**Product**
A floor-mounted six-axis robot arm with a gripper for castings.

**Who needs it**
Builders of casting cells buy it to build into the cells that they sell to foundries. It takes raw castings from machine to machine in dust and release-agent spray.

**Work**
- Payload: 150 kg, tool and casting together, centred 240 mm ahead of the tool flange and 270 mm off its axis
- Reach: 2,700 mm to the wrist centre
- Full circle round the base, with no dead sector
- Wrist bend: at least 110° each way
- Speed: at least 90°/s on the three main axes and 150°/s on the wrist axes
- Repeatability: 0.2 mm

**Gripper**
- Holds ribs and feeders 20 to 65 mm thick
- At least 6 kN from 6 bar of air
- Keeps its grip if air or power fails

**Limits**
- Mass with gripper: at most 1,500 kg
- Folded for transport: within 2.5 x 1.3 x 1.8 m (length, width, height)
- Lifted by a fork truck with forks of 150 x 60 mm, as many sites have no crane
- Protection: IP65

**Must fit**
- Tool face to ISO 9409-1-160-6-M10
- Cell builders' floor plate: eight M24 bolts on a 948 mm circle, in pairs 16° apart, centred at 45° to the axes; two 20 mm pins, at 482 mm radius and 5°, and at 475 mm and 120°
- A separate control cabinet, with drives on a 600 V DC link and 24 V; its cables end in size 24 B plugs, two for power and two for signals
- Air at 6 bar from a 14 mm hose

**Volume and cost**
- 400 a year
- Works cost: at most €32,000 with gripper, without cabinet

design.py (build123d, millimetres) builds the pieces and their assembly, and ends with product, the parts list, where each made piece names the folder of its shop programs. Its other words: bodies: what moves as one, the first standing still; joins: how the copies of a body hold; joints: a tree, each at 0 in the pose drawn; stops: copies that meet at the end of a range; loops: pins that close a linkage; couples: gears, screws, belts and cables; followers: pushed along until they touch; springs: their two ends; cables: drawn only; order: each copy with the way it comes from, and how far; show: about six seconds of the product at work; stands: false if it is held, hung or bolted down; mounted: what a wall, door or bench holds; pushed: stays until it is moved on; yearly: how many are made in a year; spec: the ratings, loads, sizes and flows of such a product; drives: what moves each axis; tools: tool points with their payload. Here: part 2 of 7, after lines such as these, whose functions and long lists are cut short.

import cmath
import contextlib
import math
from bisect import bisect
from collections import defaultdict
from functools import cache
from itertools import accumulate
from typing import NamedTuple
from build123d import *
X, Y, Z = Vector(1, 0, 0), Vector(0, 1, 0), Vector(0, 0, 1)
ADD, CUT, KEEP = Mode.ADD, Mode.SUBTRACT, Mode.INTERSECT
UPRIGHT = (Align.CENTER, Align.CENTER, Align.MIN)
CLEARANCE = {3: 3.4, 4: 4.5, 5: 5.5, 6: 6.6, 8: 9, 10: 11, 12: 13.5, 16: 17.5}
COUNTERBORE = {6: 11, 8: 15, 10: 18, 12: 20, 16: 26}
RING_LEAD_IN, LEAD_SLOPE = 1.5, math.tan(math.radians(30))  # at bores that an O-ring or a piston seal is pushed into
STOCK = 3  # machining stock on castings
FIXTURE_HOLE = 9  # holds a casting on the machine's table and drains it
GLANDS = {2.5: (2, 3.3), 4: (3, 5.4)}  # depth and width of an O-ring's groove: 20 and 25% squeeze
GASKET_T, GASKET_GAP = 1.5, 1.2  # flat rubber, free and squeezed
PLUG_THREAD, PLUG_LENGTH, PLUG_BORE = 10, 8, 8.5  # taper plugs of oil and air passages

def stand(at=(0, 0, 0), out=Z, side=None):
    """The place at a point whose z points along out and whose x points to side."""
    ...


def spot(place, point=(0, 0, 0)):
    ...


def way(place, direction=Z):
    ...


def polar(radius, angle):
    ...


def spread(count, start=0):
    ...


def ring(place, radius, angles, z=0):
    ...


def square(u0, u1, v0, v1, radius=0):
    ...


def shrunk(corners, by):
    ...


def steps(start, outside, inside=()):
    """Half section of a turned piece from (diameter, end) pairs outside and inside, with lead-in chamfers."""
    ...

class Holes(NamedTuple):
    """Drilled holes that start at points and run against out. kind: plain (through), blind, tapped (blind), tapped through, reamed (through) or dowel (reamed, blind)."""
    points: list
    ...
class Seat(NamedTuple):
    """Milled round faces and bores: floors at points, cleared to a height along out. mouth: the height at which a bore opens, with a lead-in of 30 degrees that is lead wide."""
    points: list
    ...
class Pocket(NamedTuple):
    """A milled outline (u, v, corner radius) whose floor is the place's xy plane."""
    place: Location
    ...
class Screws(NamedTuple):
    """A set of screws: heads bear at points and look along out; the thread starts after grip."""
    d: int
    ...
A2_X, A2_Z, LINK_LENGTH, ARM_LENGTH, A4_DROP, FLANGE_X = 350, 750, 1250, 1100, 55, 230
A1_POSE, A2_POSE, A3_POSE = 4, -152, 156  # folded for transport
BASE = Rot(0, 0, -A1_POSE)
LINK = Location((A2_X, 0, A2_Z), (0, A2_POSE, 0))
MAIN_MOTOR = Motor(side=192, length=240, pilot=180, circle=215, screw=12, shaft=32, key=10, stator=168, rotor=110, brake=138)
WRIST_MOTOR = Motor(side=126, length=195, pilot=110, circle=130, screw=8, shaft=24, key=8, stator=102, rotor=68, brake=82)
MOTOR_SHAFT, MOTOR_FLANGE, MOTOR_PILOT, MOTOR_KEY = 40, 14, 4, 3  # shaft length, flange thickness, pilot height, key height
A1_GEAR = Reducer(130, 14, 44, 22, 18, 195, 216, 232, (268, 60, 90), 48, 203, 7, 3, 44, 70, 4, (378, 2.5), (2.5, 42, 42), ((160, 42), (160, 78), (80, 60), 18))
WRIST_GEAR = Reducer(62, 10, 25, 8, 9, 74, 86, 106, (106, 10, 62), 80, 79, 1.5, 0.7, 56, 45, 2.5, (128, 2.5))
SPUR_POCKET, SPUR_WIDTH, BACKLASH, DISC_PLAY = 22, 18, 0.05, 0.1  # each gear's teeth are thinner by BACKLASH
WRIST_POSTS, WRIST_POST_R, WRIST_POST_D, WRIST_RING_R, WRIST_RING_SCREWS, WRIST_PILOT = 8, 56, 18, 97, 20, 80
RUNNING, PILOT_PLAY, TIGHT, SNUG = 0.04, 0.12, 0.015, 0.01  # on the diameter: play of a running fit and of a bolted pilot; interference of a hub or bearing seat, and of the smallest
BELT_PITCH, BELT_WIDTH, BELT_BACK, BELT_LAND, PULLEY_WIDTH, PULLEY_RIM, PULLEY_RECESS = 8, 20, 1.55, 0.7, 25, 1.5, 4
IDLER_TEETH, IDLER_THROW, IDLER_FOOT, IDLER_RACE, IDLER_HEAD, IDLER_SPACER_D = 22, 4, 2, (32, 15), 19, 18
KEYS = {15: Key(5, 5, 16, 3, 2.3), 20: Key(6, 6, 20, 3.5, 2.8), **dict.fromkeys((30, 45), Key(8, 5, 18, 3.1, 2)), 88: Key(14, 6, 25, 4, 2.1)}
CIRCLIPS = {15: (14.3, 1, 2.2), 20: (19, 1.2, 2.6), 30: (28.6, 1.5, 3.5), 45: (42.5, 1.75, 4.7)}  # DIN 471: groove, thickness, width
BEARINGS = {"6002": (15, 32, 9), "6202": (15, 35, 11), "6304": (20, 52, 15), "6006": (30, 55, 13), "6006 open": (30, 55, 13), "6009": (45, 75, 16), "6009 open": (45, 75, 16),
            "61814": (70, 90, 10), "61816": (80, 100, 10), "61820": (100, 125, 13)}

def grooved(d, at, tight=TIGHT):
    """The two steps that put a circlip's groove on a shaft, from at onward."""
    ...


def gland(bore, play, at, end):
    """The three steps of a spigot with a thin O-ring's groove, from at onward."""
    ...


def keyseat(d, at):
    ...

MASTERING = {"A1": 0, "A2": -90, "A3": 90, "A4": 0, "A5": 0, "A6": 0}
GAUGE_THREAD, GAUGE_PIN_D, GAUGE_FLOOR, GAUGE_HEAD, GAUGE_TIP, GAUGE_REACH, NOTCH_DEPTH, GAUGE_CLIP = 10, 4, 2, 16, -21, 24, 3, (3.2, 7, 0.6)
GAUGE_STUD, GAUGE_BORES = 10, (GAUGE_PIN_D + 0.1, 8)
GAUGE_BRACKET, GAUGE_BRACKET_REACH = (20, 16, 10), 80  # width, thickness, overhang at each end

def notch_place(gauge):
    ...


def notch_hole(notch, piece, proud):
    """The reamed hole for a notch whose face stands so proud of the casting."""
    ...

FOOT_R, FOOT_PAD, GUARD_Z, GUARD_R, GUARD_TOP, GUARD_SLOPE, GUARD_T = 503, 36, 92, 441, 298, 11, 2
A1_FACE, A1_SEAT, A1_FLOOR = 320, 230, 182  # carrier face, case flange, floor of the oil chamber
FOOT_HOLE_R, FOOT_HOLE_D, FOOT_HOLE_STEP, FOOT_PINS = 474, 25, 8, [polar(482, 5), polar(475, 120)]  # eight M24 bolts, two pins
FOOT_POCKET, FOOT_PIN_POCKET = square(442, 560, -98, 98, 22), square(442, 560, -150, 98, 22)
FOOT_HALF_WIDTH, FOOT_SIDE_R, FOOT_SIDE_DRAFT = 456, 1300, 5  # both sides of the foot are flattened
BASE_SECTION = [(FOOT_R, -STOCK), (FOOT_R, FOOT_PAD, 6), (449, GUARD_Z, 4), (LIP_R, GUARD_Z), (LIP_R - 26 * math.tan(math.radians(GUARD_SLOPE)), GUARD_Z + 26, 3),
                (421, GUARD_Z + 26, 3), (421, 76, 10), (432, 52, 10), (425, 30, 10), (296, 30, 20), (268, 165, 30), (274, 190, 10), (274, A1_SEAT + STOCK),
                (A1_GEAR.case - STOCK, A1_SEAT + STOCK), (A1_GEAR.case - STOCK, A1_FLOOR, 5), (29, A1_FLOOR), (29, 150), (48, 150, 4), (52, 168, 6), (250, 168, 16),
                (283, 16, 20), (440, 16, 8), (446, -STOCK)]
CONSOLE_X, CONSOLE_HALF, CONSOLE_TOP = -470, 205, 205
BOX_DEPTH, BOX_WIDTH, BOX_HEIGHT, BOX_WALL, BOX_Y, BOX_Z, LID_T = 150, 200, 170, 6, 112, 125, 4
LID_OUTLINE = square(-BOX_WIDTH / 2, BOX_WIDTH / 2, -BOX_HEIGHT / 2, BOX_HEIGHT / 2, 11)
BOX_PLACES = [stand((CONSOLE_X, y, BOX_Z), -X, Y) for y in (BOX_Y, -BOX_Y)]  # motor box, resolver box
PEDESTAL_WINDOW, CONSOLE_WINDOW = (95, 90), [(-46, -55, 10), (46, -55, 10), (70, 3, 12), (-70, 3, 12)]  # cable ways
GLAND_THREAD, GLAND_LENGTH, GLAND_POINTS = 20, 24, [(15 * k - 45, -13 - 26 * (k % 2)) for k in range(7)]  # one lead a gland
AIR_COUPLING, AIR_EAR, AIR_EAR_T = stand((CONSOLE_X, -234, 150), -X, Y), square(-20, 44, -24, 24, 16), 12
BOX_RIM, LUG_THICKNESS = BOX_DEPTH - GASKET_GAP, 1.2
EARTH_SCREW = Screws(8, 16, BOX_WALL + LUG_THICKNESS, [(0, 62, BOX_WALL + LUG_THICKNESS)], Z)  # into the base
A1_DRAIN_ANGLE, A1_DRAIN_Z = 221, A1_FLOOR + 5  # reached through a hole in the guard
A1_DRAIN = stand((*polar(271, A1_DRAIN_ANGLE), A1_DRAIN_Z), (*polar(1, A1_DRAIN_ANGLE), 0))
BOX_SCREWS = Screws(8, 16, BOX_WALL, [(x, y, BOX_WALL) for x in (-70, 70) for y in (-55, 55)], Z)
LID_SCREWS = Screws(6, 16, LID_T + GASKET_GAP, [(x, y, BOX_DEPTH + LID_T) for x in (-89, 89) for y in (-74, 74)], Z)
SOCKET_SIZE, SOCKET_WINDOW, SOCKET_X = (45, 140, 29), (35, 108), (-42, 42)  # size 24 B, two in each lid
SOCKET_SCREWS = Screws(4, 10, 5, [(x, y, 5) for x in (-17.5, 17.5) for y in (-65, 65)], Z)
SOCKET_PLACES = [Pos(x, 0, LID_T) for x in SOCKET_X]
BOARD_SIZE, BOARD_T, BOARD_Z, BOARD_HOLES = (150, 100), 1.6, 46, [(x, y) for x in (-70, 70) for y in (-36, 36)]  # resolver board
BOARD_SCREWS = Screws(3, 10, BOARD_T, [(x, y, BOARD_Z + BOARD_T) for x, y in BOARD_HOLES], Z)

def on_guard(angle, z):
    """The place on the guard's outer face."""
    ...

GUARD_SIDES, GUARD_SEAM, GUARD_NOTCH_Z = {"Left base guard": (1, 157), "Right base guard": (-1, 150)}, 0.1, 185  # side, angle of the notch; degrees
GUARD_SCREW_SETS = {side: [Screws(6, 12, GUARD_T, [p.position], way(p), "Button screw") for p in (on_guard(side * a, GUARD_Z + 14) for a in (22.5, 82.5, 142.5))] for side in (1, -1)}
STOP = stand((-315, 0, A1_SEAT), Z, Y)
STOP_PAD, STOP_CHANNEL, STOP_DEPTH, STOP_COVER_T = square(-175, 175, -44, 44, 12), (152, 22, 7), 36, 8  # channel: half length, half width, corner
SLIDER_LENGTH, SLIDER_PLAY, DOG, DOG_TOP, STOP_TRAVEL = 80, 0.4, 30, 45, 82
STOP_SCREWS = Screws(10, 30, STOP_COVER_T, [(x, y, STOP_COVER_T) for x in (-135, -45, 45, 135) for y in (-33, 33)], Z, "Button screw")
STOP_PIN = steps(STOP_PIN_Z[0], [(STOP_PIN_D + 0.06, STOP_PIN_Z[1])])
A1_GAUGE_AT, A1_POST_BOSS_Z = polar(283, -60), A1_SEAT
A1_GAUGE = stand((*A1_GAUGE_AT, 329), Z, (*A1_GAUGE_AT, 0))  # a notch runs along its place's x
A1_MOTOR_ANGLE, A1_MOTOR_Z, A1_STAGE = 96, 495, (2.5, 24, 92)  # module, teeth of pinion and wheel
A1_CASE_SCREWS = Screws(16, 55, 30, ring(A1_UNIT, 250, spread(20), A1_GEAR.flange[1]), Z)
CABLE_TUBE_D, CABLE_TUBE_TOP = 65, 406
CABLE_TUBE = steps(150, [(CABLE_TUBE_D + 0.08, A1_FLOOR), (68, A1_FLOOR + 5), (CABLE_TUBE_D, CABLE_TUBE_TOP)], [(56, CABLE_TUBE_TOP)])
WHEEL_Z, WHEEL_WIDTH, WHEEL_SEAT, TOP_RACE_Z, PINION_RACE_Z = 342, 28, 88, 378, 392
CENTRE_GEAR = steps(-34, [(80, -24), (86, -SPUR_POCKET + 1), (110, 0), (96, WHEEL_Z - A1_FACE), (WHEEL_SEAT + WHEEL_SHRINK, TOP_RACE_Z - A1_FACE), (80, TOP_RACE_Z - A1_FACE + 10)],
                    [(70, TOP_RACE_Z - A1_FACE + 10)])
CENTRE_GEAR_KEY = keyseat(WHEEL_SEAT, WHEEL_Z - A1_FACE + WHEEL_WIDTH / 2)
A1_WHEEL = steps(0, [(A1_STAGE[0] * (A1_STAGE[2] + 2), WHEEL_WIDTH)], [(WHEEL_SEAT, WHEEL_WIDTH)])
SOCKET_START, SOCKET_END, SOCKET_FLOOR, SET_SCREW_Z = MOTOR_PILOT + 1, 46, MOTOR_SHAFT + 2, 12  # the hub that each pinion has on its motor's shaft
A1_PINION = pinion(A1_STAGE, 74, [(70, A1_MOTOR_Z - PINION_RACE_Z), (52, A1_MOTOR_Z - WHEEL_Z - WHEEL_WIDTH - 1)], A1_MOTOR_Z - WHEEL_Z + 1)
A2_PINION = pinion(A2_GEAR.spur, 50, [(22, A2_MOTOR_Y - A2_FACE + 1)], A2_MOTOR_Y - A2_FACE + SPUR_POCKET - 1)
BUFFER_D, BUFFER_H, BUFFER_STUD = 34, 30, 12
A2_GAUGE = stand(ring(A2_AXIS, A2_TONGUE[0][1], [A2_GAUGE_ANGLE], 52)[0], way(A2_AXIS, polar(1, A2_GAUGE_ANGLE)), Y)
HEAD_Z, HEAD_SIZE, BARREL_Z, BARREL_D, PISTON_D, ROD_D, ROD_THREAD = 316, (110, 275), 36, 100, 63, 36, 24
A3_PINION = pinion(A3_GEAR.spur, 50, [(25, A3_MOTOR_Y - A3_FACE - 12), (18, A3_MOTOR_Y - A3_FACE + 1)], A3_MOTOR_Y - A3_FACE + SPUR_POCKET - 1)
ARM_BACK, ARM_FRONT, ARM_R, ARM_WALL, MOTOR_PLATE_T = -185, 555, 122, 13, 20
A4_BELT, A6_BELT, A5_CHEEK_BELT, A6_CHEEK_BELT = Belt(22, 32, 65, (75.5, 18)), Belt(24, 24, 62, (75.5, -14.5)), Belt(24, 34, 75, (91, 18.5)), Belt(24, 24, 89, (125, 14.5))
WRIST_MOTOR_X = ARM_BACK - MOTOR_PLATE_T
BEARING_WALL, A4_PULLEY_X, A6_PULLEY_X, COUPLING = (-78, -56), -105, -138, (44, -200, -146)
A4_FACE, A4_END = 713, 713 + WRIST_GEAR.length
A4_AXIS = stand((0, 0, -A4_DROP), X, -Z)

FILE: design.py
# A shoulder and a circlip hold the A4 tube's bearing in the arm; its front end floats in the reducer's crank
A4_RACE_X, A4_SHOULDER_X = BEARING_WALL[0] + 6, A4_FACE - 0.5
A4_RACE_END = A4_RACE_X + BEARINGS["6009"][2]
A4_RACE_BOSS = (100, BEARING_WALL[0], A4_RACE_END + 6)  # diameter, from, to
A4_TUBE = steps(A4_PULLEY_X - 5, [*grooved(45, A4_PULLEY_X - 1.85), (45 + TIGHT, A4_RACE_END), (48, A4_SHOULDER_X), (45 - RUNNING, A4_END - 4)], [(37 - 2 * TIGHT, A4_PULLEY_X + 7), (34, A4_END - 12), (40, A4_END - 4)])
A4_TUBE_KEYS = [keyseat(45, A4_PULLEY_X + 16), keyseat(45, A4_FACE + 30)]
MITRE_MODULE, MITRE_TEETH, MITRE_WIDTH, MITRE_FRONT, MITRE_BACK, MITRE_HUB, MITRE_HUB_END, MITRE_PIN_Z, MITRE_PIN = 3, 22, 12, 26, 38, 42, 48, 43, 5
# Each pair is set to its backlash by a shim behind one gear, and lapped, which the plans leave out
MITRE_BACKLASH, SHIM, SHIMS = 0.12, 0.5, {20: 28, 30: 37}
A6_APEX, A5_APEX = -A6_CHEEK_BELT.centres, -A5_CHEEK_BELT.centres  # from the wrist centre
A6_TUBE_END, NEEDLE_SEAT = ARM_LENGTH + A6_APEX - 22, 21 - 2 * TIGHT
A6_RACE_X = ARM_LENGTH + A6_APEX - MITRE_HUB_END - 13
A6_TUBE = steps(A6_PULLEY_X - 5, [*grooved(30, A6_PULLEY_X - 1.6), *grooved(30, A6_PULLEY_X + PULLEY_WIDTH), (30 + TIGHT, A4_PULLEY_X + 12), (32, A6_RACE_X),
                                  *grooved(30, ARM_LENGTH + A6_APEX - MITRE_FRONT), (30 + TIGHT, A6_TUBE_END)],
                [(NEEDLE_SEAT, A6_PULLEY_X + 7), (20, A6_TUBE_END - 16), (NEEDLE_SEAT, A6_TUBE_END)])
A6_TUBE_KEYS = [keyseat(30, A6_PULLEY_X + PULLEY_WIDTH / 2 + 3), keyseat(30, ARM_LENGTH + A6_APEX - 38)]
NOSE_RACE_X, STEADY_X = -153, 330  # the bush at mid-length keeps the A5 shaft, at 3200 rpm, far from whirling
# Two circlips hold the A5 shaft in its front bearing, and a shoulder and a circlip hold that in the wrist; the bellows coupling takes up the length.
NOSE_CLIP_X = NOSE_RACE_X + BEARINGS["6002"][2]
A5_SHAFT_ENDS = (WRIST_MOTOR_X + SOCKET_FLOOR + 2, ARM_LENGTH + NOSE_CLIP_X + 3.5)
A5_SHAFT = steps(A5_SHAFT_ENDS[0], [*grooved(15, ARM_LENGTH + NOSE_RACE_X - CIRCLIPS[15][1] - 0.1, 0), *grooved(15, ARM_LENGTH + NOSE_CLIP_X, 0), (15, A5_SHAFT_ENDS[1])])
A5_SHAFT_HOLES = [Holes([(7.5, 0, ARM_LENGTH + A5_APEX - MITRE_PIN_Z)], X, MITRE_PIN, 15, "reamed")]
COUPLING_SCREW = Screws(5, 16, 7.75, [(14.5, 7, COUPLING[2] - WRIST_MOTOR_X - 8)], Y)  # draws the coupling's slit hub shut


def quill_clips(pulley_x):
    """Circlips hold the pulley and the bearing on a quill; where the two lie side by side, one does for both."""
    return sorted({pulley_x + PULLEY_WIDTH - WRIST_MOTOR_X, BEARING_WALL[0] - 2 - WRIST_MOTOR_X})


def quill(pulley_x):
    """Carries a pulley between a wrist motor's shaft and a bearing in the arm; along z from the motor's flange."""
    seat, end = pulley_x - WRIST_MOTOR_X, BEARING_WALL[0] + 11 - WRIST_MOTOR_X
    grooves = [s for at in quill_clips(pulley_x) for s in grooved(15, at)]
    return steps(SOCKET_START, [(44, SOCKET_END + 2), (22, seat), *grooves, (15, end)], [(WRIST_MOTOR.shaft, SOCKET_FLOOR), (0, end)]), keyseat(15, seat + PULLEY_WIDTH / 2)


A4_QUILL, A6_QUILL = quill(A4_PULLEY_X), quill(A6_PULLEY_X)
INPUT_FLANGE_X, INPUT_PILOT, INPUT_SEAMS, INPUT_HOLLOW, INPUT_FLOOR, INPUT_BORE = A4_FACE - 4, 204, (600, 665), 190, A4_FACE - 30, 64
INPUT_BACK, A4_SEAL_X = ARM_FRONT - 7.5, A4_FACE - 8
INPUT_HOUSING = steps(INPUT_BACK, [*gland(INPUT_PILOT, PILOT_PLAY, ARM_FRONT - 5.3, ARM_FRONT), *(s for x in INPUT_SEAMS for s in ((2 * ARM_R, x), (2 * ARM_R - 1.6, x + 2))), (2 * ARM_R, INPUT_FLANGE_X), (206, A4_FACE + 4)],
                      [(INPUT_HOLLOW, INPUT_FLOOR), (INPUT_BORE, A4_SEAL_X), (72, A4_FACE), (2 * WRIST_GEAR.carrier, A4_FACE + 4)])
INPUT_SCREWS = Screws(8, 170, INPUT_FLANGE_X - ARM_FRONT, ring(A4_AXIS, 114, spread(16, 11.25), INPUT_FLANGE_X), X)
WRIST_CARRIER_SCREWS = Screws(10, 65, 49, ring(Location(), WRIST_POST_R, spread(WRIST_POSTS, 22.5), 49), Z)  # on a wrist reducer
ARM_CAP = stand((400, 112, -A4_DROP + 8), Y)
ARM_CAP_FLOOR = 4  # takes the air that holds the arm 0.1 bar over ambient
ARM_CAP_SECTION = steps(-6, [(88.1, 9), (104, 15)], [(10, ARM_CAP_FLOOR), (72, 15)])
ARM_BOSSES = [(20, -160), (-75, -160)]
A3_STOP_R, A3_STOP_Y, A3_EAR_ANGLES, A3_LUG_ANGLES, A3_LUG_ROOT = (176, 206), (-126, -104), (-130, -86), (-159.5, -141.5), 195  # as the arm sees them
A3_AXIS = stand(out=-Y, side=X)
A3_BUFFERS = [stand(ring(A3_AXIS, 192, [a], 109)[0], way(A3_AXIS, polar(1, a + turn))) for a, turn in zip(A3_EAR_ANGLES, (-90, 90))]
A4_GAUGE = stand((A4_END + 6, 0, 1.5 - ARM_R - GAUGE_BRACKET[1] - A4_DROP), -Z)  # under the arm
INPUT_FLAT_ANGLE = 67.5
INPUT_FLAT = A4_AXIS * Rot(0, 0, INPUT_FLAT_ANGLE) * stand((ARM_R - 2, 0, 645), X, Z)  # two plugs, to look for oil that has passed the A4 seal
INPUT_PLUGS = [INPUT_FLAT * Pos(x, 0) for x in (-15, 15)]
A3_GAUGE, A3_GAUGE_EAR, A3_EAR_T = stand((118, -105, -256), Y, (118, 0, -256)), [(112, -182), (165, -165), (134, -274, 12), (102, -274, 12)], 20
A3_EAR_ROOT = [(112, -182), (165, -165), (150, -218), (108, -222)]
A3_EAR_STEP = square(100, 175, -195, -160)  # lets the drill reach the buffer's hole
A2_NOTCH = notch_place((LINK * Rot(0, MASTERING["A2"] - A2_POSE, 0)).inverse() * A2_GAUGE)
A3_NOTCH = notch_place(Location((LINK_LENGTH, 0, 0), (0, MASTERING["A3"], 0)) * A3_GAUGE)

# ---------------------------------------------------------------- wrist, measured from its centre
BODY_BACK, BODY_FLANGE_T, BODY_FLANGE_R = A4_END - ARM_LENGTH, 12, 111
BELT_FACE, FORK_GAP, ROUND_FACE, CHEEK_R, SWING_LIMIT = -116, (-100, 106), 152, 108, 125
BODY_SKIN = [(BODY_BACK + 6, -87, 87, -87, 87, 2), (-295, -89, 89, -89, 89, 2), (-270, -112, 97, -95, 95, 2.3), (-230, -138, 118, -100, 100, 2.9), (-170, -148, 140, -102, 102, 3.4),
             (-90, -148, 150, -100, 100, 3.8), (-20, -140, 148, -92, 92, 4)]
BODY_ROOM, BODY_WALL = [(-262, -62, 14), (-206, -64, 16), (-150, -12, 12), (-150, 12, 12), (-206, 64, 16), (-262, 62, 14)], 13
BODY_SCREWS = Screws(8, 25, BODY_FLANGE_T, [p for p in ring(stand(out=X, side=-Z), WRIST_RING_R, spread(WRIST_RING_SCREWS, 9), BODY_BACK + BODY_FLANGE_T) if p.Y > -80], X)
SWING_ROOM = [(0, 40), (92, 40), (92, 100), (101, 122), (101, 146), (109, 146), (109, 340), (0, 340)]
SWING_END = SWING_LIMIT + 3  # the buffers give 8 mm before metal meets metal
# Two oil chambers, each with a plug above and below: the A4 reducer with the body's two mitre pairs, and the swing housing with its pair and both its reducers
BODY_OIL_PLUGS, SWING_OIL_PLUGS = ([stand((x, y, side * z), Z * side) for side in (1, -1)] for x, y, z in ((-262, 0, 94), (0, 10, 108)))
FORK_BACK, PIVOT_SEAL_Y = -128, -94
# The bearing block is bedded with liquid gasket, which is not drawn
# Bearing block and cross shafts under the belt cover
BLOCK_R, BLOCK_FRONT, BLOCK_FLANGE_T, BLOCK_FLOOR = 37, -53, 12, 20
BLOCK_OUTLINE = square(A6_APEX - BLOCK_R, A5_APEX + BLOCK_R, -BLOCK_R, BLOCK_R, BLOCK_R)
BLOCK_FLANGE = square(A6_APEX - BLOCK_R - 1, A5_APEX + BLOCK_R + 1, -52, 52, 40)
BLOCK_SCREWS = Screws(6, 16, 5, [(x, BELT_FACE + 7, z) for x in (A6_APEX + 14, A5_APEX - 14) for z in (-44, 44)], -Y)
A6_PLANE, A5_PLANE = 118, 145  # where the pulleys start, out from the middle
CROSS_AXES = {"A6": stand((A6_APEX, 0, 0), -Y, X), "A5": stand((A5_APEX, 0, 0), -Y, X)}
A5_AXIS = stand((0, 0, 0), -Y, X)
CHEEK_IDLERS = {axis: (CROSS_AXES[axis] * Pos(*belt.post, plane), plane + BELT_FACE - IDLER_FOOT) for axis, belt, plane in (("A6", A6_CHEEK_BELT, A6_PLANE), ("A5", A5_CHEEK_BELT, A5_PLANE))}


def cross_shaft(plane):
    return steps(MITRE_FRONT, [(15, MITRE_HUB_END), (26, -BLOCK_FRONT - SHIM), *grooved(20, plane + PULLEY_WIDTH, SNUG), (20, plane + PULLEY_WIDTH + 3.5)]), keyseat(20, plane + PULLEY_WIDTH / 2)


A6_CROSS_SHAFT, A5_CROSS_SHAFT = cross_shaft(A6_PLANE), cross_shaft(A5_PLANE)
A6_PIN_HOLE, A5_PIN_HOLE = (Holes([side * 7.5 + Z * MITRE_PIN_Z], side, MITRE_PIN, 15, "reamed") for side in (X, Y))
# distance from the belt face, rear and front end, half height at the rear and at the front
BELT_COVER_SKIN = [(0, -305, 88, 74, 88), (20, -305, 87, 73, 87), (38, -299, 83, 68, 83), (54, -268, 75, 62, 74), (63, -244, 64, 53, 62), (67, -226, 52, 44, 50)]
BELT_COVER_ROOM = [(-4, -298, 70, 50, 56), (32, -297, 66, 49, 56), (53, -238, 56, 49, 56), (60, -222, 52, 40, 49)]
BELT_COVER_SCREWS = Screws(6, 60, 46, [(x, BELT_FACE - 46, side * z) for x, z in ((-228, 60), (-165, 62), (-105, 65), (-45, 68), (25, 68)) for side in (-1, 1)], -Y)
BELT_COVER_PLUG = stand((-32, BELT_FACE - GASKET_GAP - BELT_COVER_SKIN[-1][0], 0), -Y)
A5_FAR, A6_FACE = 40, 140
A5_UNIT = stand((0, A5_FAR + WRIST_GEAR.length, 0), -Y, X)
A6_UNIT = stand((A6_FACE, 0, 0), X, Z)
A5_CASE_SCREWS = Screws(8, 65, 52, ring(A5_UNIT, WRIST_RING_R, spread(WRIST_RING_SCREWS)[2:-1], WRIST_GEAR.nose), Y)
A5_CARRIER_SCREWS = Screws(10, 35, 18, ring(A5_UNIT, WRIST_POST_R, spread(WRIST_POSTS), -18), Y)
ROUND_COVER_PLACE = stand((0, 0, 0), Y, X)
ROUND_COVER = steps(A5_FAR + WRIST_GEAR.length - 2.5, [(WRIST_PILOT - RUNNING, A5_FAR + WRIST_GEAR.length), (140 - PILOT_PLAY, ROUND_FACE), (184, ROUND_FACE + 9)], [(66, A5_FAR + WRIST_GEAR.length + 9), (0, A5_FAR + WRIST_GEAR.length + 18), (130, ROUND_FACE + 1), (134, ROUND_FACE + 9)])
ROUND_COVER_SCREWS = Screws(6, 20, 7, ring(ROUND_COVER_PLACE, 80, spread(22), ROUND_FACE + 7), Y)
ROUND_CAP = steps(ROUND_FACE + 1, [(134.08, ROUND_FACE + 9)], [(0, ROUND_FACE + 5), (94, ROUND_FACE + 9)])
ROUND_CAP_PLUG, ROUND_CAP_DIMPLE = (Pos(*polar(55.5, a), ROUND_FACE + 9) for a in (123, -50))
A5_GAUGE = stand((-114, 128, 0), Y)
# The A6 notch stands in the tool flange and reaches back through a free hole of the reducer's case. Its cartridge lies under the swing housing, leans out so that
# the dial gauge passes the barrel, and has a recess in the wrist body
A6_GAUGE_ANGLE, A6_GAUGE_LEAN, A6_GAUGE_BOSS = 144, 15, [(-16, -10), (10, -10, 10), (10, 10, 10), (-16, 10)]
A6_GAUGE_WAYS, A6_GAUGE_ROOM = [(24, 0, 60), (12, -GAUGE_REACH - 4, -GAUGE_STUD)], [(13, -GAUGE_REACH, 11), (10, 11, 23)]  # diameter or radius, from, to
A6_NOTCH = A6_UNIT * Rot(0, 0, A6_GAUGE_ANGLE) * stand((WRIST_RING_R, 0, WRIST_GEAR.nose - 2), -Z)
A6_GAUGE = A6_NOTCH * Rot(0, A6_GAUGE_LEAN, 0) * Pos(0, 0, GAUGE_REACH)
A4_NOTCH, A5_POST_BOSS_Y = notch_place(Pos(-ARM_LENGTH, 0, A4_DROP) * A4_GAUGE), (6, A5_FAR + 3)
A5_BUFFERS = [stand(spot(Rot(0, s * SWING_LIMIT, 0), (166, 0, -s * (107.5 + BUFFER_H))), way(Rot(0, s * SWING_LIMIT, 0), (0, 0, s))) for s in (-1, 1)]
SWING_BARREL = [(0, -92), (62, -92, 6), (98, -62, 50), (110, -15, 80), (110, A5_FAR + 3 + STOCK), (0, A5_FAR + 3 + STOCK)]
SWING_NOSE = [(0, 20), (78, 20), (86, 90, 60), (98, 122, 10), (98, A6_FACE + 4 + STOCK), (0, A6_FACE + 4 + STOCK)]
SWING_CAVITY = [(0, -38), (56, -38, 10), (84, -10, 30), (84, A5_FAR + 10), (0, A5_FAR + 10)]
# Trunnion, and the shafts that cross the A5 pivot
PLUG_FLOOR = 60
TRUNNION_RING_Z = PLUG_FLOOR + 16
TRUNNION = steps(PLUG_FLOOR, gland(100, 0, TRUNNION_RING_Z, -BELT_FACE), [(55 - TIGHT, PLUG_FLOOR + 13), (47, -BELT_FACE - 13), (55 - TIGHT, -BELT_FACE)])
TRUNNION_SCREWS = Screws(6, 60, 49, ring(A5_AXIS, 43, spread(6, 30), -BELT_FACE - 7), -Y)
A6_SLEEVE = steps(22, [*grooved(30, MITRE_FRONT - 1.6), (30 + TIGHT, MITRE_HUB_END), (36, PLUG_FLOOR - SHIM), *grooved(30, A6_PLANE + PULLEY_WIDTH - PULLEY_RECESS), (30 + TIGHT, A6_PLANE + PULLEY_WIDTH)],
                  [(NEEDLE_SEAT, 26), (20, A6_PLANE + PULLEY_WIDTH - 12), (NEEDLE_SEAT, A6_PLANE + PULLEY_WIDTH)])
A6_SLEEVE_KEYS = [keyseat(30, 38), keyseat(30, A6_PLANE + (PULLEY_WIDTH - PULLEY_RECESS) / 2)]
A5_PIVOT_ENDS = (-A5_FAR - WRIST_GEAR.length - 3, A5_PLANE + PULLEY_WIDTH + 3)
A5_PIVOT_SHAFT = steps(A5_PIVOT_ENDS[0], [*grooved(15, A5_PIVOT_ENDS[0] + 1.9), *grooved(15, A5_PIVOT_ENDS[1] - 3), (15 + TIGHT, A5_PIVOT_ENDS[1])])
A5_PIVOT_KEYS = [keyseat(15, -A5_FAR - 30), keyseat(15, A5_PLANE + PULLEY_WIDTH / 2)]
A6_RACE = 100
A6_INPUT_SHAFT = steps(22, [*grooved(30, MITRE_FRONT - 1.6), (30 + TIGHT, MITRE_HUB_END), (37, A6_RACE), (45 + TIGHT, A6_RACE + 16), (50, A6_FACE), (15, A6_FACE + 56)])
A6_INPUT_KEYS = [keyseat(30, 38), keyseat(15, A6_FACE + 30)]
FLANGE_T = FLANGE_X - A6_FACE - WRIST_GEAR.length
# Tool flange to ISO 9409-1-160-6-M10: 200 outside, recess 100 H7, pin hole 10 H7.
TOOL_FLANGE = steps(-FLANGE_T - 4, [(2 * WRIST_GEAR.bore - RUNNING, -FLANGE_T), (216, -8), (200, 0)], [(156, -FLANGE_T), (0, -8), (100, 0)])
FLANGE_SCREWS = Screws(8, 25, FLANGE_T - 17, ring(Location(), WRIST_RING_R, spread(WRIST_RING_SCREWS, 9), -17), Z)
TOOL_CIRCLE, TOOL_PIN = 80, 10
TOOL_SCREWS = Screws(10, 35, 20, ring(Location(), TOOL_CIRCLE, spread(6, 30), 20), Z)

# ---------------------------------------------------------------- gripper, measured from the tool flange
ADAPTER_END, CAP_END, HOUSING_END, FRONT_END, JAW_END = 62, 110, 255, 265, 460
GRIPPER_R, GRIPPER_FLAT, GRIPPER_BORE, GRIPPER_ROD, GRIPPER_STROKE = 112, 88, 125, 45, 60
ADAPTER = steps(-6, [(100 - RUNNING, 0), (200, 22), (196, 25), (200, 44), (196, 47), (200, ADAPTER_END)], [(60, ADAPTER_END - 5), (110, ADAPTER_END)])
END_CAP = steps(ADAPTER_END - 4, [(110 - RUNNING, ADAPTER_END), (190, 98), (2 * GRIPPER_R, CAP_END), *gland(GRIPPER_BORE, RUNNING, CAP_END + 2.4, CAP_END + 8)])
END_CAP_SCREWS = Screws(10, 35, 18, ring(Location(), TOOL_CIRCLE, spread(4, 45), ADAPTER_END + 18), Z)
PISTON_START, PISTON_END, ROD_END, GRIPPER_SEAL = CAP_END + 8, CAP_END + 38, 335, (55, 8)  # air cylinder, 7.3 kN at 6 bar
STROKE_END = PISTON_END + GRIPPER_STROKE
GRIPPER_HOUSING = [(GRIPPER_R - 1, CAP_END), (GRIPPER_R, CAP_END + 1), (GRIPPER_R, HOUSING_END - 20), (96, HOUSING_END), (56, HOUSING_END), (56, HOUSING_END - 13), (GRIPPER_ROD / 2, HOUSING_END - 13),
                   (GRIPPER_ROD / 2, STROKE_END + GRIPPER_SEAL[1]), (GRIPPER_SEAL[0] / 2, STROKE_END + GRIPPER_SEAL[1]), (GRIPPER_SEAL[0] / 2, STROKE_END),
                   (GRIPPER_BORE / 2, STROKE_END), (GRIPPER_BORE / 2, CAP_END + 1), (GRIPPER_BORE / 2 + 1, CAP_END)]
# Both faces of the piston are relieved, so that the air gets behind it at either stop.
GRIPPER_PISTON = steps(PISTON_START, [(60, PISTON_START + 1), (GRIPPER_BORE - 0.08, PISTON_START + 9), (GRIPPER_BORE - 7, PISTON_START + 14.4), (GRIPPER_BORE - 0.08, PISTON_END - 7), (110, PISTON_END)],
                       [(ROD_THREAD, PISTON_END - 4), (25, PISTON_END)])
JAW_ROD = steps(PISTON_START + 1, [(ROD_THREAD, PISTON_END - 5), (20, PISTON_END), (GRIPPER_ROD - 0.06, ROD_END)])
GRIPPER_FRONT = steps(HOUSING_END, [(182, FRONT_END)], [(GRIPPER_ROD + 2, FRONT_END)])
GRIPPER_SCREWS = Screws(8, 170, FRONT_END - CAP_END, ring(Location(), 78, spread(6), FRONT_END), Z)
SIDE_PLATE, SIDE_PLATE_T = square(-66, 66, CAP_END + 8, CAP_END + 108, 4), 4
SIDE_PLATE_SCREWS = Screws(5, 12, SIDE_PLATE_T, [(x, y, SIDE_PLATE_T) for x in (-55, 55) for y in (CAP_END + 20, CAP_END + 96)], Z, "Button screw")
SIDE_PLACES = [stand((0, side * GRIPPER_FLAT, 0), Y * side, -X * side) for side in (1, -1)]
AIR_PORTS = [stand((0, -GRIPPER_FLAT, STROKE_END - 4), -Y), stand((0, 95, 84), Y)]
JAW_HALF, JAW_SIDES, JAW_WINDOW, JAW_WALL = 55, (-56, 52), (320, 35), 12
JAW_SCREWS = Screws(10, 25, FRONT_END - HOUSING_END, [(x, y, HOUSING_END) for x in (-36, 36) for y in (-26, 26)], -Z)
JAW_PRONG = [(ROD_END + 32, 80), (ROD_END + 32, -20, 20), (442, -20, 20), (442, 8), (490, 8), (490, 80)]
JAW_TIP = [(400, -80), (400, JAW_SIDES[0]), (JAW_END, JAW_SIDES[0], 44), (JAW_END, 30), (500, 30), (500, -80)]
MOVING_JAW = steps(ROD_END - 5, [(64, ROD_END + 32)], [(GRIPPER_ROD, ROD_END), (CLEARANCE[12], ROD_END + 15), (COUNTERBORE[12], ROD_END + 32)])
MOVING_JAW_SCREW = Screws(12, 35, 15, [(0, 0, ROD_END + 15)], Z)
BRACKET_T, BRACKET_FLAT, SPACER_L = 6, 95, 22
BRACKET_PLACE = stand((0, BRACKET_FLAT + SPACER_L, 0), Y, Z)  # x forward, y up
BRACKET = [(-105, -150, 8), (-15, -150, 8), (-15, -40, 10), (56, -40, 8), (56, 84, 8), (-45, 84, 8), (-45, 40, 10), (-105, 40, 8)]
BRACKET_SCREWS = Screws(8, 45, BRACKET_T + SPACER_L, [(35, y, BRACKET_T) for y in (-18, 18)], Z)
TOOL_VALVE, TOOL_SENSOR = (-98, -24, -146, -46, 58), (-40, 22, 38, 80, 48)
TOOL_VALVE_SCREWS = Screws(5, 16, BRACKET_T, [(-61, y, 0) for y in (-130, -62)], -Z)
TOOL_SENSOR_SCREWS = Screws(5, 16, BRACKET_T, [(x, 59, 0) for x in (-28, 10)], -Z)
HOSE_CLAMP, HOSE_FOOT = stand((-70, 8, BRACKET_T), Z, X), 70

# ---------------------------------------------------------------- tool supply on the arm
DECK_Z, DECK_T = 200, 8
DECK = [(-155, -80, 10), (175, -80, 10), (175, -112, 10), (305, -112, 10), (305, -215, 10), (385, -215, 10), (385, -120, 10), (345, -60, 10), (345, 60, 10), (310, 60, 6), (310, 205, 10), (225, 205, 10), (225, 122, 6), (-155, 122, 10)]
DECK_POSTS = [(-130, -35), (-130, 35), (272, -35), (272, 35)]
DECK_SCREWS = Screws(10, 25, DECK_T, [(x, y, DECK_Z + DECK_T) for x, y in DECK_POSTS], Z)
VALVE_BOX = (-88, 212, -74, 118, 72)
VALVE_BOX_SCREWS = Screws(6, 20, DECK_T, [(x, y, DECK_Z) for x in (-65, 150) for y in (-64, 108)], -Z)
REGULATOR = stand((270, 165, DECK_Z + DECK_T))
SHIELD_X, SHIELD_T, SHIELD_FLAP = 238, 5, (200, 278, -105, 125, 58)  # flap: from, to, root, length, angle
SHIELD = [(128, -250, 34), (196, -250, 34), (196, SHIELD_FLAP[2] + 8), (SHIELD_FLAP[0], SHIELD_FLAP[2] + 8), (SHIELD_FLAP[0], SHIELD_FLAP[2]), (SHIELD_FLAP[1], SHIELD_FLAP[2]),
          (SHIELD_FLAP[1], 30, 120), (225, 140, 30), (95, 140, 8), (95, 60, 10), (128, 10, 30)]
SHIELD_SCREWS = Screws(8, 20, SHIELD_T, [(SHIELD_X + SHIELD_T, y, z) for y, z in ((108, 72), (108, 112))], X)
JUNCTION_BOX = (68, 135, 225, 36, 128)
JUNCTION_SCREWS = Screws(5, 12, SHIELD_T, [(SHIELD_X, y, 82) for y in (150, 210)], -X)
ELBOW_CLAMP = stand((345, -178, DECK_Z), -Z, (0.55, 0.83, 0))
ARM_CLAMP = stand((250, -92, DECK_Z), -Z, (-0.2, 1, 0))  # aims the motor conduit past the link's back edge with the arm folded back


# ---------------------------------------------------------------- features
def segments(corners):
    """Lines (start, end) and arcs (start, middle, end) round a polygon whose corners may carry a radius."""
    points, out = [Vector(c[0], c[1]) for c in corners], []
    for k, (p, corner) in enumerate(zip(points, corners)):
        a, b = (points[k - 1] - p).normalized(), (points[(k + 1) % len(points)] - p).normalized()
        radius, half = corner[2] if len(corner) > 2 else 0, math.radians(a.get_angle(b)) / 2
        out.append((p + a * (radius / math.tan(half)), p + (a + b).normalized() * (radius / math.sin(half) - radius), p + b * (radius / math.tan(half))) if radius else (p,))
    return [s for k, arc in enumerate(out) for s in (arc, (arc[-1], out[(k + 1) % len(out)][0])) if (s[0] - s[-1]).length > 1e-6]


def outline(corners):
    return Face(Wire([Edge.make_line(*s) if len(s) == 2 else Edge.make_three_point_arc(*s) for s in segments(corners)]))


def slab(corners, start, end, place=Location(), mode=ADD):
    """Extrudes an outline in a place's xy plane from one z to another."""
    extrude(place * Pos(0, 0, start) * outline(corners), end - start, dir=way(place), mode=mode)


def side_slab(corners, start, end, mode=ADD):
    """The same for an (x, z) outline between two values of y."""
    slab(corners, -end, -start, stand(out=-Y, side=X), mode)


def cross_slab(corners, start, end, mode=ADD):
    """The same for a (y, z) outline between two values of x."""
    slab(corners, start, end, stand(out=X, side=Y), mode)


def turned(half_section, place=Location(), mode=ADD):
    revolve(place * Rot(90, 0, 0) * outline(half_section), Axis(place.position, way(place)), mode=mode)


def rod(d, start, end, *places, mode=ADD):
    with Locations(*(place * Pos(0, 0, start) for place in places or [Location()])):
        Cylinder(d / 2, end - start, align=UPRIGHT, mode=mode)


def tube(outer, inner, start, end, place=Location(), mode=ADD):
    turned(square(inner / 2, outer / 2, start, end), place, mode)


def sector(radii, angles, start, end, place):
    revolve(place * Rot(0, 0, angles[0]) * Rot(90, 0, 0) * outline(square(*radii, start, end)), Axis(place.position, way(place)), angles[1] - angles[0])


def at_points(points, out=Z):
    return [stand(p, out) for p in points]


def machine(*features):
    """Cuts milled seats and pockets and drilled holes; a tap's drill goes three pitches deeper than its thread."""
    for f in features:
        if isinstance(f, Pocket):
            slab(f.corners, 0, f.height, f.place, CUT)
        elif isinstance(f, Seat):
            rod(f.d, 0, f.height, *at_points(f.points, f.out), mode=CUT)
            for place in at_points(f.points, f.out) if f.mouth else ():
                turned([(f.d / 2 - 0.1, f.mouth - (f.lead + 0.1) / LEAD_SLOPE), (f.d / 2 + f.lead + 0.1, f.mouth + 0.1 / LEAD_SLOPE), (f.d / 2 - 0.1, f.mouth + 0.1 / LEAD_SLOPE)], place, CUT)
        else:
            rod(f.d, -f.depth, 1 if f.kind != "tapped" else 0.01, *at_points(f.points, f.out), mode=CUT)
            if f.kind == "tapped":
                rod(f.d - f.pitch, -f.depth - 3 * f.pitch, 0, *at_points(f.points, f.out), mode=CUT)


def keyway(bore, start, end, width=None, height=None):
    width, height = width or KEYS[bore].width, height or KEYS[bore].hub
    slab(square(0, bore / 2 + height, -width / 2, width / 2), start, end, mode=CUT)


def face_groove(inside, cord, place):
    depth, width = GLANDS[cord]
    tube(inside + 2 * width, inside, -depth, 0, place, CUT)


def thread_at(place, d, depth, kind="tapped", fine=False):
    return Holes([place.position], way(place), d, depth, kind, fine)


def plugged(place, sunk, depth):
    """A passage whose mouth is tapped for a taper plug; the plug's head lies at place, sunk so far."""
    passage = Holes([spot(place, (0, 0, sunk))], way(place), PLUG_BORE, sunk + depth)
    thread = passage._replace(d=PLUG_THREAD, kind="tapped through")
    return [thread] if depth < 2 * PLUG_THREAD else [thread._replace(depth=sunk + PLUG_LENGTH + 4), passage]


def section(x, y0, y1, z0, z1, above, below, mid):
    """A full, smooth outline across x; fullness 2 is an ellipse, 6 nearly a rectangle."""
    y, half, edges = (y0 + y1) / 2, (y1 - y0) / 2, []
    for high, power in ((z1 - mid, above), (z0 - mid, below)):
        turns = [k * math.pi / 400 for k in range(401)]
        fine = [Vector(x, y + half * math.copysign(abs(math.cos(t)) ** (2 / power), math.cos(t)), mid + high * (math.sin(t) ** (2 / power) if 0 < k < 400 else 0)) for k, t in enumerate(turns)]
        run = [0, *accumulate((b - a).length for a, b in zip(fine, fine[1:]))]
        spots = [(bisect(run, s := run[-1] * k / 16) - 1, s) for k in range(1, 16)]
        points = [fine[0], *(fine[i] + (fine[i + 1] - fine[i]) * ((s - run[i]) / (run[i + 1] - run[i])) for i, s in spots), fine[-1]]
        edges.append(Edge.make_spline(points, [Z * (math.copysign(1, sign * high) * run[-1] / 16) for sign in (1, -1)], parameters=list(range(17)), scale=False))
    return Wire(edges)


def even(rows, count):
    """Rows at even steps on curves that pass through the given rows and never overshoot them."""
    gaps = [math.hypot(b[0] - a[0], max(abs(v - u) for u, v in zip(a[1:], b[1:]))) for a, b in zip(rows, rows[1:])]
    rates = [[(v - u) / h for u, v in zip(a, b)] for a, b, h in zip(rows, rows[1:], gaps)]
    slopes = [rates[0], *([2 * p * q / (p + q) if p * q > 0 else 0 for p, q in zip(a, b)] for a, b in zip(rates, rates[1:])), rates[-1]]
    out = []
    for i in range(count):
        s, k = i * sum(gaps) / (count - 1), 0
        while k < len(gaps) - 1 and s > gaps[k]:
            s, k = s - gaps[k], k + 1
        t, h = s / gaps[k], gaps[k]
        out.append([(1 + 2 * t) * (1 - t) ** 2 * a + t * (1 - t) ** 2 * h * p + t * t * (3 - 2 * t) * b + t * t * (t - 1) * h * q for a, b, p, q in zip(rows[k], rows[k + 1], slopes[k], slopes[k + 1])])
    return out


def gear_outline(module, teeth):
    """Involute spur teeth of 20 degrees, one of them on +x."""
    pitch = module * teeth / 2
    base, root, tip = pitch * math.cos(math.radians(20)), pitch - 1.25 * module, pitch + module

    def flank(radius):
        roll = [math.acos(min(base / r, 1)) for r in (pitch, radius)]
        return math.degrees((math.pi * module / 2 - BACKLASH) / (2 * pitch) + math.tan(roll[0]) - roll[0] - math.tan(roll[1]) + roll[1])

    low, foot, edges = root + 0.3 * module, math.degrees(0.3 * module / root), []
    side = [(root, flank(low) + foot), (root + 0.11 * module, flank(low) + 0.3 * foot), *((r, flank(r)) for r in (low, (low + pitch) / 2, pitch, (pitch + tip) / 2, tip))]
    for a in spread(teeth):
        up, down = [polar(r, a - w) for r, w in side], [polar(r, a + w) for r, w in side[::-1]]
        edges += [Edge.make_three_point_arc(*up[:3]), Edge.make_spline(up[2:]), Edge.make_three_point_arc(up[-1], polar(tip, a), down[0]), Edge.make_spline(down[:-2]),
                  Edge.make_three_point_arc(*down[-3:]), Edge.make_line(down[-1], polar(root, a + 360 / teeth - side[0][1]))]
    return Face(Wire(edges))


def cut_teeth(module, teeth, start, end):
    with BuildSketch(Plane.XY.offset(start)) as gaps:
        Circle(module * (teeth / 2 + 2))
        add(gear_outline(module, teeth) & Circle(module * (teeth / 2 + 2), mode=Mode.PRIVATE), mode=CUT)
    extrude(gaps.sketch, end - start, dir=Z, mode=CUT)


def round_piece(half_section, *features):
    with BuildPart() as piece:
        turned(half_section)
        machine(*features)
    return piece.part


def flat_piece(corners, thickness, *features):
    with BuildPart() as piece:
        slab(corners, 0, thickness)
        machine(*features)
    return piece.part


def machined(casting, features):
    with BuildPart() as piece:
        add(casting)
        machine(*features)
    return piece.part

def clamp_screw(place):
    return Screws(8, 20, 10, [spot(place, (0, 0, 10))], way(place))


# ---------------------------------------------------------------- base
def base_casting():
    with BuildPart() as base:
        slab(STOP_PAD, -STOP_DEPTH - 14, STOCK, STOP)
        slab(square(-160, 160, -120, 0), -20, STOCK, STOP)
        rod(34, A1_POST_BOSS_Z - 40, A1_POST_BOSS_Z + STOCK, Pos(A1_GAUGE_AT))
        rod(2 * A1_GEAR.case + 20, 0, 300, mode=CUT)
        turned(BASE_SECTION)
        slab(shrunk(CHANNEL.corners, STOCK), STOCK - STOP_DEPTH, 10, STOP, CUT)
        cross_slab([(-CONSOLE_HALF, 10), (CONSOLE_HALF, 10), (CONSOLE_HALF, CONSOLE_TOP, 12), (-CONSOLE_HALF, CONSOLE_TOP, 12)], CONSOLE_X, CONSOLE_X + 22)
        cross_slab(square(-CONSOLE_HALF - 20, CONSOLE_HALF + 20, FOOT_PAD + 1, 300), -600, CONSOLE_X, CUT)
        slab(AIR_EAR, -AIR_EAR_T, 0, AIR_COUPLING)
        for place in BOX_PLACES:
            slab(CONSOLE_WINDOW, -23, 1, place, CUT)
        rod(PEDESTAL_WINDOW[1], 220, 330, stand((0, 0, PEDESTAL_WINDOW[0]), -X), mode=CUT)
        for a in spread(4, 45):
            slab(FOOT_PIN_POCKET if a == 135 else FOOT_POCKET, FOOT_PAD + 1.5, GUARD_Z + 30, Rot(0, 0, a), CUT)
        rod(62, FOOT_PAD, 200, Pos(FOOT_PINS[0]), mode=CUT)
        for side in (-1, 1):
            turned([(FOOT_SIDE_R, -2 * STOCK), (FOOT_SIDE_R + 60, -2 * STOCK), (FOOT_SIDE_R + 60, GUARD_Z + 8), (FOOT_SIDE_R - FOOT_SIDE_DRAFT, GUARD_Z + 8)],
                   Pos(0, side * (FOOT_SIDE_R - FOOT_HALF_WIDTH)), CUT)
    return base.part


CHANNEL = Pocket(STOP * Pos(0, 0, -STOP_DEPTH), square(-STOP_CHANNEL[0], STOP_CHANNEL[0], -STOP_CHANNEL[1], STOP_CHANNEL[1], STOP_CHANNEL[2]), STOP_DEPTH)
BASE_FIXTURE = Holes(ring(Location(), 380, spread(6, 30), 30), Z, FIXTURE_HOLE, 14)
FOOT_BOLTS = ring(Location(), FOOT_HOLE_R, [a + k * FOOT_HOLE_STEP for a in spread(4, 45) for k in (-1, 1)], FOOT_PAD)
BASE_SEATS = [Seat([(0, 0, 0)], -Z, 2 * FOOT_R + 30, STOCK + 1), Seat([(0, 0, A1_SEAT)], Z, 610, STOCK + 1),
              Seat([(0, 0, A1_FLOOR + 5)], Z, 2 * A1_GEAR.case, A1_SEAT - A1_FLOOR, A1_SEAT - A1_FLOOR - 5, RING_LEAD_IN),
              Seat([(0, 0, 149)], Z, CABLE_TUBE_D, A1_FLOOR - 148, A1_FLOOR - 149), Seat(FOOT_BOLTS, Z, 48, 2), Pocket(STOP, square(-180, 180, -125, 49, 12), STOCK + 1), CHANNEL]
BASE_HOLES = [Holes(FOOT_BOLTS, Z, FOOT_HOLE_D, FOOT_PAD),
              Holes(ring(Location(), FOOT_HOLE_R, spread(4, 45), FOOT_PAD + 1.5), Z, 24, FOOT_PAD + 1.5, "tapped through"),  # levelling screws
              Holes([(*p, 0) for p in FOOT_PINS], -Z, 20, FOOT_PAD + 2, "reamed"),
              A1_CASE_SCREWS.within(BASE).tapped(), *(s.tapped(through=15) for sets in GUARD_SCREW_SETS.values() for s in sets), STOP_SCREWS.within(STOP.inverse()).tapped(),
              *(s.within(place.inverse()).tapped() for place in BOX_PLACES for s in (BOX_SCREWS, EARTH_SCREW)), thread_at(AIR_COUPLING, GLAND_THREAD, AIR_EAR_T, "tapped through", True),
              notch_hole(notch_place(A1_GAUGE), "Notch post", A1_GAUGE.position.Z - GAUGE_REACH - A1_POST_BOSS_Z), *plugged(A1_DRAIN, 4, 46)]


def make_base_frame():
    return machined(base_casting(), [BASE_FIXTURE, *BASE_SEATS, *BASE_HOLES])


def guard_corners(name):
    """Angles and heights round one half of the guard."""
    side, notch = GUARD_SIDES[name]
    low, back = GUARD_Z + 0.5, 180 - GUARD_SEAM
    return [(side * a, z) for a, z in ((GUARD_SEAM, low), (notch, low), (notch, GUARD_NOTCH_Z), (back, GUARD_NOTCH_Z), (back, GUARD_TOP), (GUARD_SEAM, GUARD_TOP))]


def guard_holes(name):
    side, drain = GUARD_SIDES[name][0], on_guard(A1_DRAIN_ANGLE, A1_DRAIN_Z)
    return [s.clear(depth=GUARD_T + 0.5) for s in GUARD_SCREW_SETS[side]] + [Holes([drain.position], way(drain), 25, GUARD_T + 1)] * (side < 0)


def base_guard(name):
    (front, low), (notch, _), (_, step), (back, _), (_, top), _ = guard_corners(name)
    with BuildPart() as guard:
        for angles, z in (((front, notch), low), ((notch, back), step)):
            wall = [spot(on_guard(0, height), (0, 0, -depth)) for height, depth in ((z, 0), (top, 0), (top, GUARD_T), (z, GUARD_T))]
            revolve(Rot(0, 0, min(angles)) * Face(Wire.make_polygon(wall)), Axis.Z, max(angles) - min(angles))
        machine(*guard_holes(name))
    return guard.part


SLIDER_FLOOR, SLIDER_TOP = 0.1 - STOP_DEPTH, 0.1 - SLIDER_PLAY
SLIDER_PLAN, DOG_PLAN = square(-SLIDER_LENGTH / 2, SLIDER_LENGTH / 2, SLIDER_PLAY / 2 - STOP_CHANNEL[1], STOP_CHANNEL[1] - SLIDER_PLAY / 2, 2), square(-DOG / 2, DOG / 2, -DOG / 2, DOG / 2, 2)
SLIDER_BUFFERS = [stand((side * SLIDER_LENGTH / 2, 0, -STOP_DEPTH / 2), X * side) for side in (-1, 1)]
SLIDER_HOLES = [thread_at(b, 8, BUFFER_STUD + 3) for b in SLIDER_BUFFERS]


def make_stop_slider():
    with BuildPart() as slider:
        slab(SLIDER_PLAN, SLIDER_FLOOR, SLIDER_TOP)
        slab(DOG_PLAN, SLIDER_TOP, DOG_TOP)
        machine(*SLIDER_HOLES)
    return slider.part


STOP_COVER = shrunk(STOP_PAD, 1)
STOP_COVER_CUTS = [Pocket(Location(), square(-STOP_TRAVEL - DOG / 2 - 8, STOP_TRAVEL + DOG / 2 + 8, -DOG / 2 - 0.7, DOG / 2 + 0.7, 4), STOP_COVER_T), STOP_SCREWS.clear()]


def make_stop_cover():
    return flat_piece(STOP_COVER, STOP_COVER_T, *STOP_COVER_CUTS)


def make_stop_pin():
    return round_piece(STOP_PIN)


def box_casting():
    with BuildPart() as box:
        slab(LID_OUTLINE, 0, BOX_RIM + STOCK)
        slab(square(BOX_WALL - BOX_WIDTH / 2, BOX_WIDTH / 2 - BOX_WALL, BOX_WALL - BOX_HEIGHT / 2, BOX_HEIGHT / 2 - BOX_WALL, 5), BOX_WALL, 2 * BOX_DEPTH, mode=CUT)
        for x, y, _ in LID_SCREWS.points:
            turned([(0, BOX_DEPTH - 34), (9, BOX_DEPTH - 26), (9, BOX_RIM + STOCK), (0, BOX_RIM + STOCK)], Pos(x, y))
        rod(12, 1, BOARD_Z, *at_points([(x, y, 0) for x, y in BOARD_HOLES]))
    return box.part


BOX_SEATS = [Seat([(0, 0, BOX_RIM)], Z, 300, STOCK + 1)]
BOX_HOLES = [BOX_SCREWS.clear(), LID_SCREWS.tapped(), BOARD_SCREWS.tapped(), Holes([(*at, BOX_WALL) for at in GLAND_POINTS], Z, GLAND_THREAD, BOX_WALL, "tapped through", True), EARTH_SCREW.clear(LUG_THICKNESS)]


def make_connector_box():
    return machined(box_casting(), BOX_SEATS + BOX_HOLES)


LID_PLACE = Pos(0, 0, BOX_DEPTH)
LID_CUTS = [*(Pocket(Location(), square(x - SOCKET_WINDOW[0] / 2, x + SOCKET_WINDOW[0] / 2, -SOCKET_WINDOW[1] / 2, SOCKET_WINDOW[1] / 2, 3), LID_T) for x in SOCKET_X),
            LID_SCREWS.clear().within(LID_PLACE), *(SOCKET_SCREWS.tapped(through=LID_T).within(place.inverse()) for place in SOCKET_PLACES)]


def make_box_lid():
    return flat_piece(LID_OUTLINE, LID_T, *LID_CUTS)


LID_GASKET_CUTS = [Pocket(Location(), [(x * u, y * v, 4) for x, y, order in ((1, 1, 1), (-1, 1, -1), (-1, -1, 1), (1, -1, -1))
                                       for u, v in [(BOX_WIDTH / 2 - BOX_WALL, 58), (73, BOX_HEIGHT / 2 - BOX_WALL)][::order]], GASKET_T), LID_SCREWS.clear().within(LID_PLACE)]


def make_lid_gasket():
    return flat_piece(LID_OUTLINE, GASKET_T, *LID_GASKET_CUTS)


def panel_socket(contact, columns, rows):
    width, length, height = SOCKET_SIZE
    with BuildPart() as socket:
        slab(square(-width / 2, width / 2, -length / 2, length / 2, 4), 0, 5)
        slab(square(-21.5, 21.5, -60, 60, 6), 5, height)
        slab(square(-17, 17, -53, 53, 3), -18, 0)
        cross_slab(square(-48, 48, 12, 22, 4), -27, 27)  # locking levers
        slab(square(-17, 17, -55, 55, 3), 10, height, mode=CUT)
        with Locations((0, 0, 10)), GridLocations(30 / columns, 100 / rows, columns, rows):
            Cylinder(contact / 2, 14, align=UPRIGHT)
        machine(SOCKET_SCREWS.clear())
    return socket.part


def make_resolver_board():
    return flat_piece(square(-BOARD_SIZE[0] / 2, BOARD_SIZE[0] / 2, -BOARD_SIZE[1] / 2, BOARD_SIZE[1] / 2), BOARD_T, Holes([(x, y, BOARD_T) for x, y in BOARD_HOLES], Z, 3.2, BOARD_T))


def make_cable_tube():
    return round_piece(CABLE_TUBE)


CENTRE_TEETH = (A1_GEAR.spur[0], A1_GEAR.spur[1], 1 - SPUR_POCKET, 0)


def make_a1_centre_gear():
    with BuildPart() as gear:
        turned(CENTRE_GEAR)
        cut_teeth(*CENTRE_TEETH)
        machine(CENTRE_GEAR_KEY)
    return gear.part


def make_a1_wheel():
    with BuildPart() as wheel:
        turned(A1_WHEEL)
        cut_teeth(A1_STAGE[0], A1_STAGE[2], 0, WHEEL_WIDTH)
        keyway(WHEEL_SEAT, 0, WHEEL_WIDTH)
    return wheel.part


def set_screw_hole(motor, hub):
    """Bears on the motor's key."""
    return Holes([(hub / 2, 0, SET_SCREW_Z)], X, 6, (hub - motor.shaft) / 2 - MOTOR_KEY, "tapped through")


def hub_of(half_section):
    return 2 * max(r for r, z in half_section if z <= SOCKET_END)


def motor_hub(motor, half_section):
    turned(half_section)
    keyway(motor.shaft, SOCKET_START, SOCKET_FLOOR - 6, motor.key, MOTOR_KEY + 0.3)
    machine(set_screw_hole(motor, hub_of(half_section)))


def input_pinion(p):
    with BuildPart() as piece:
        motor_hub(MAIN_MOTOR, p.section)
        cut_teeth(p.module, p.teeth, p.start, p.end)
    return piece.part


def make_a1_pinion():
    return input_pinion(A1_PINION)


def make_a2_pinion():
    return input_pinion(A2_PINION)


def make_a3_pinion():
    return input_pinion(A3_PINION)
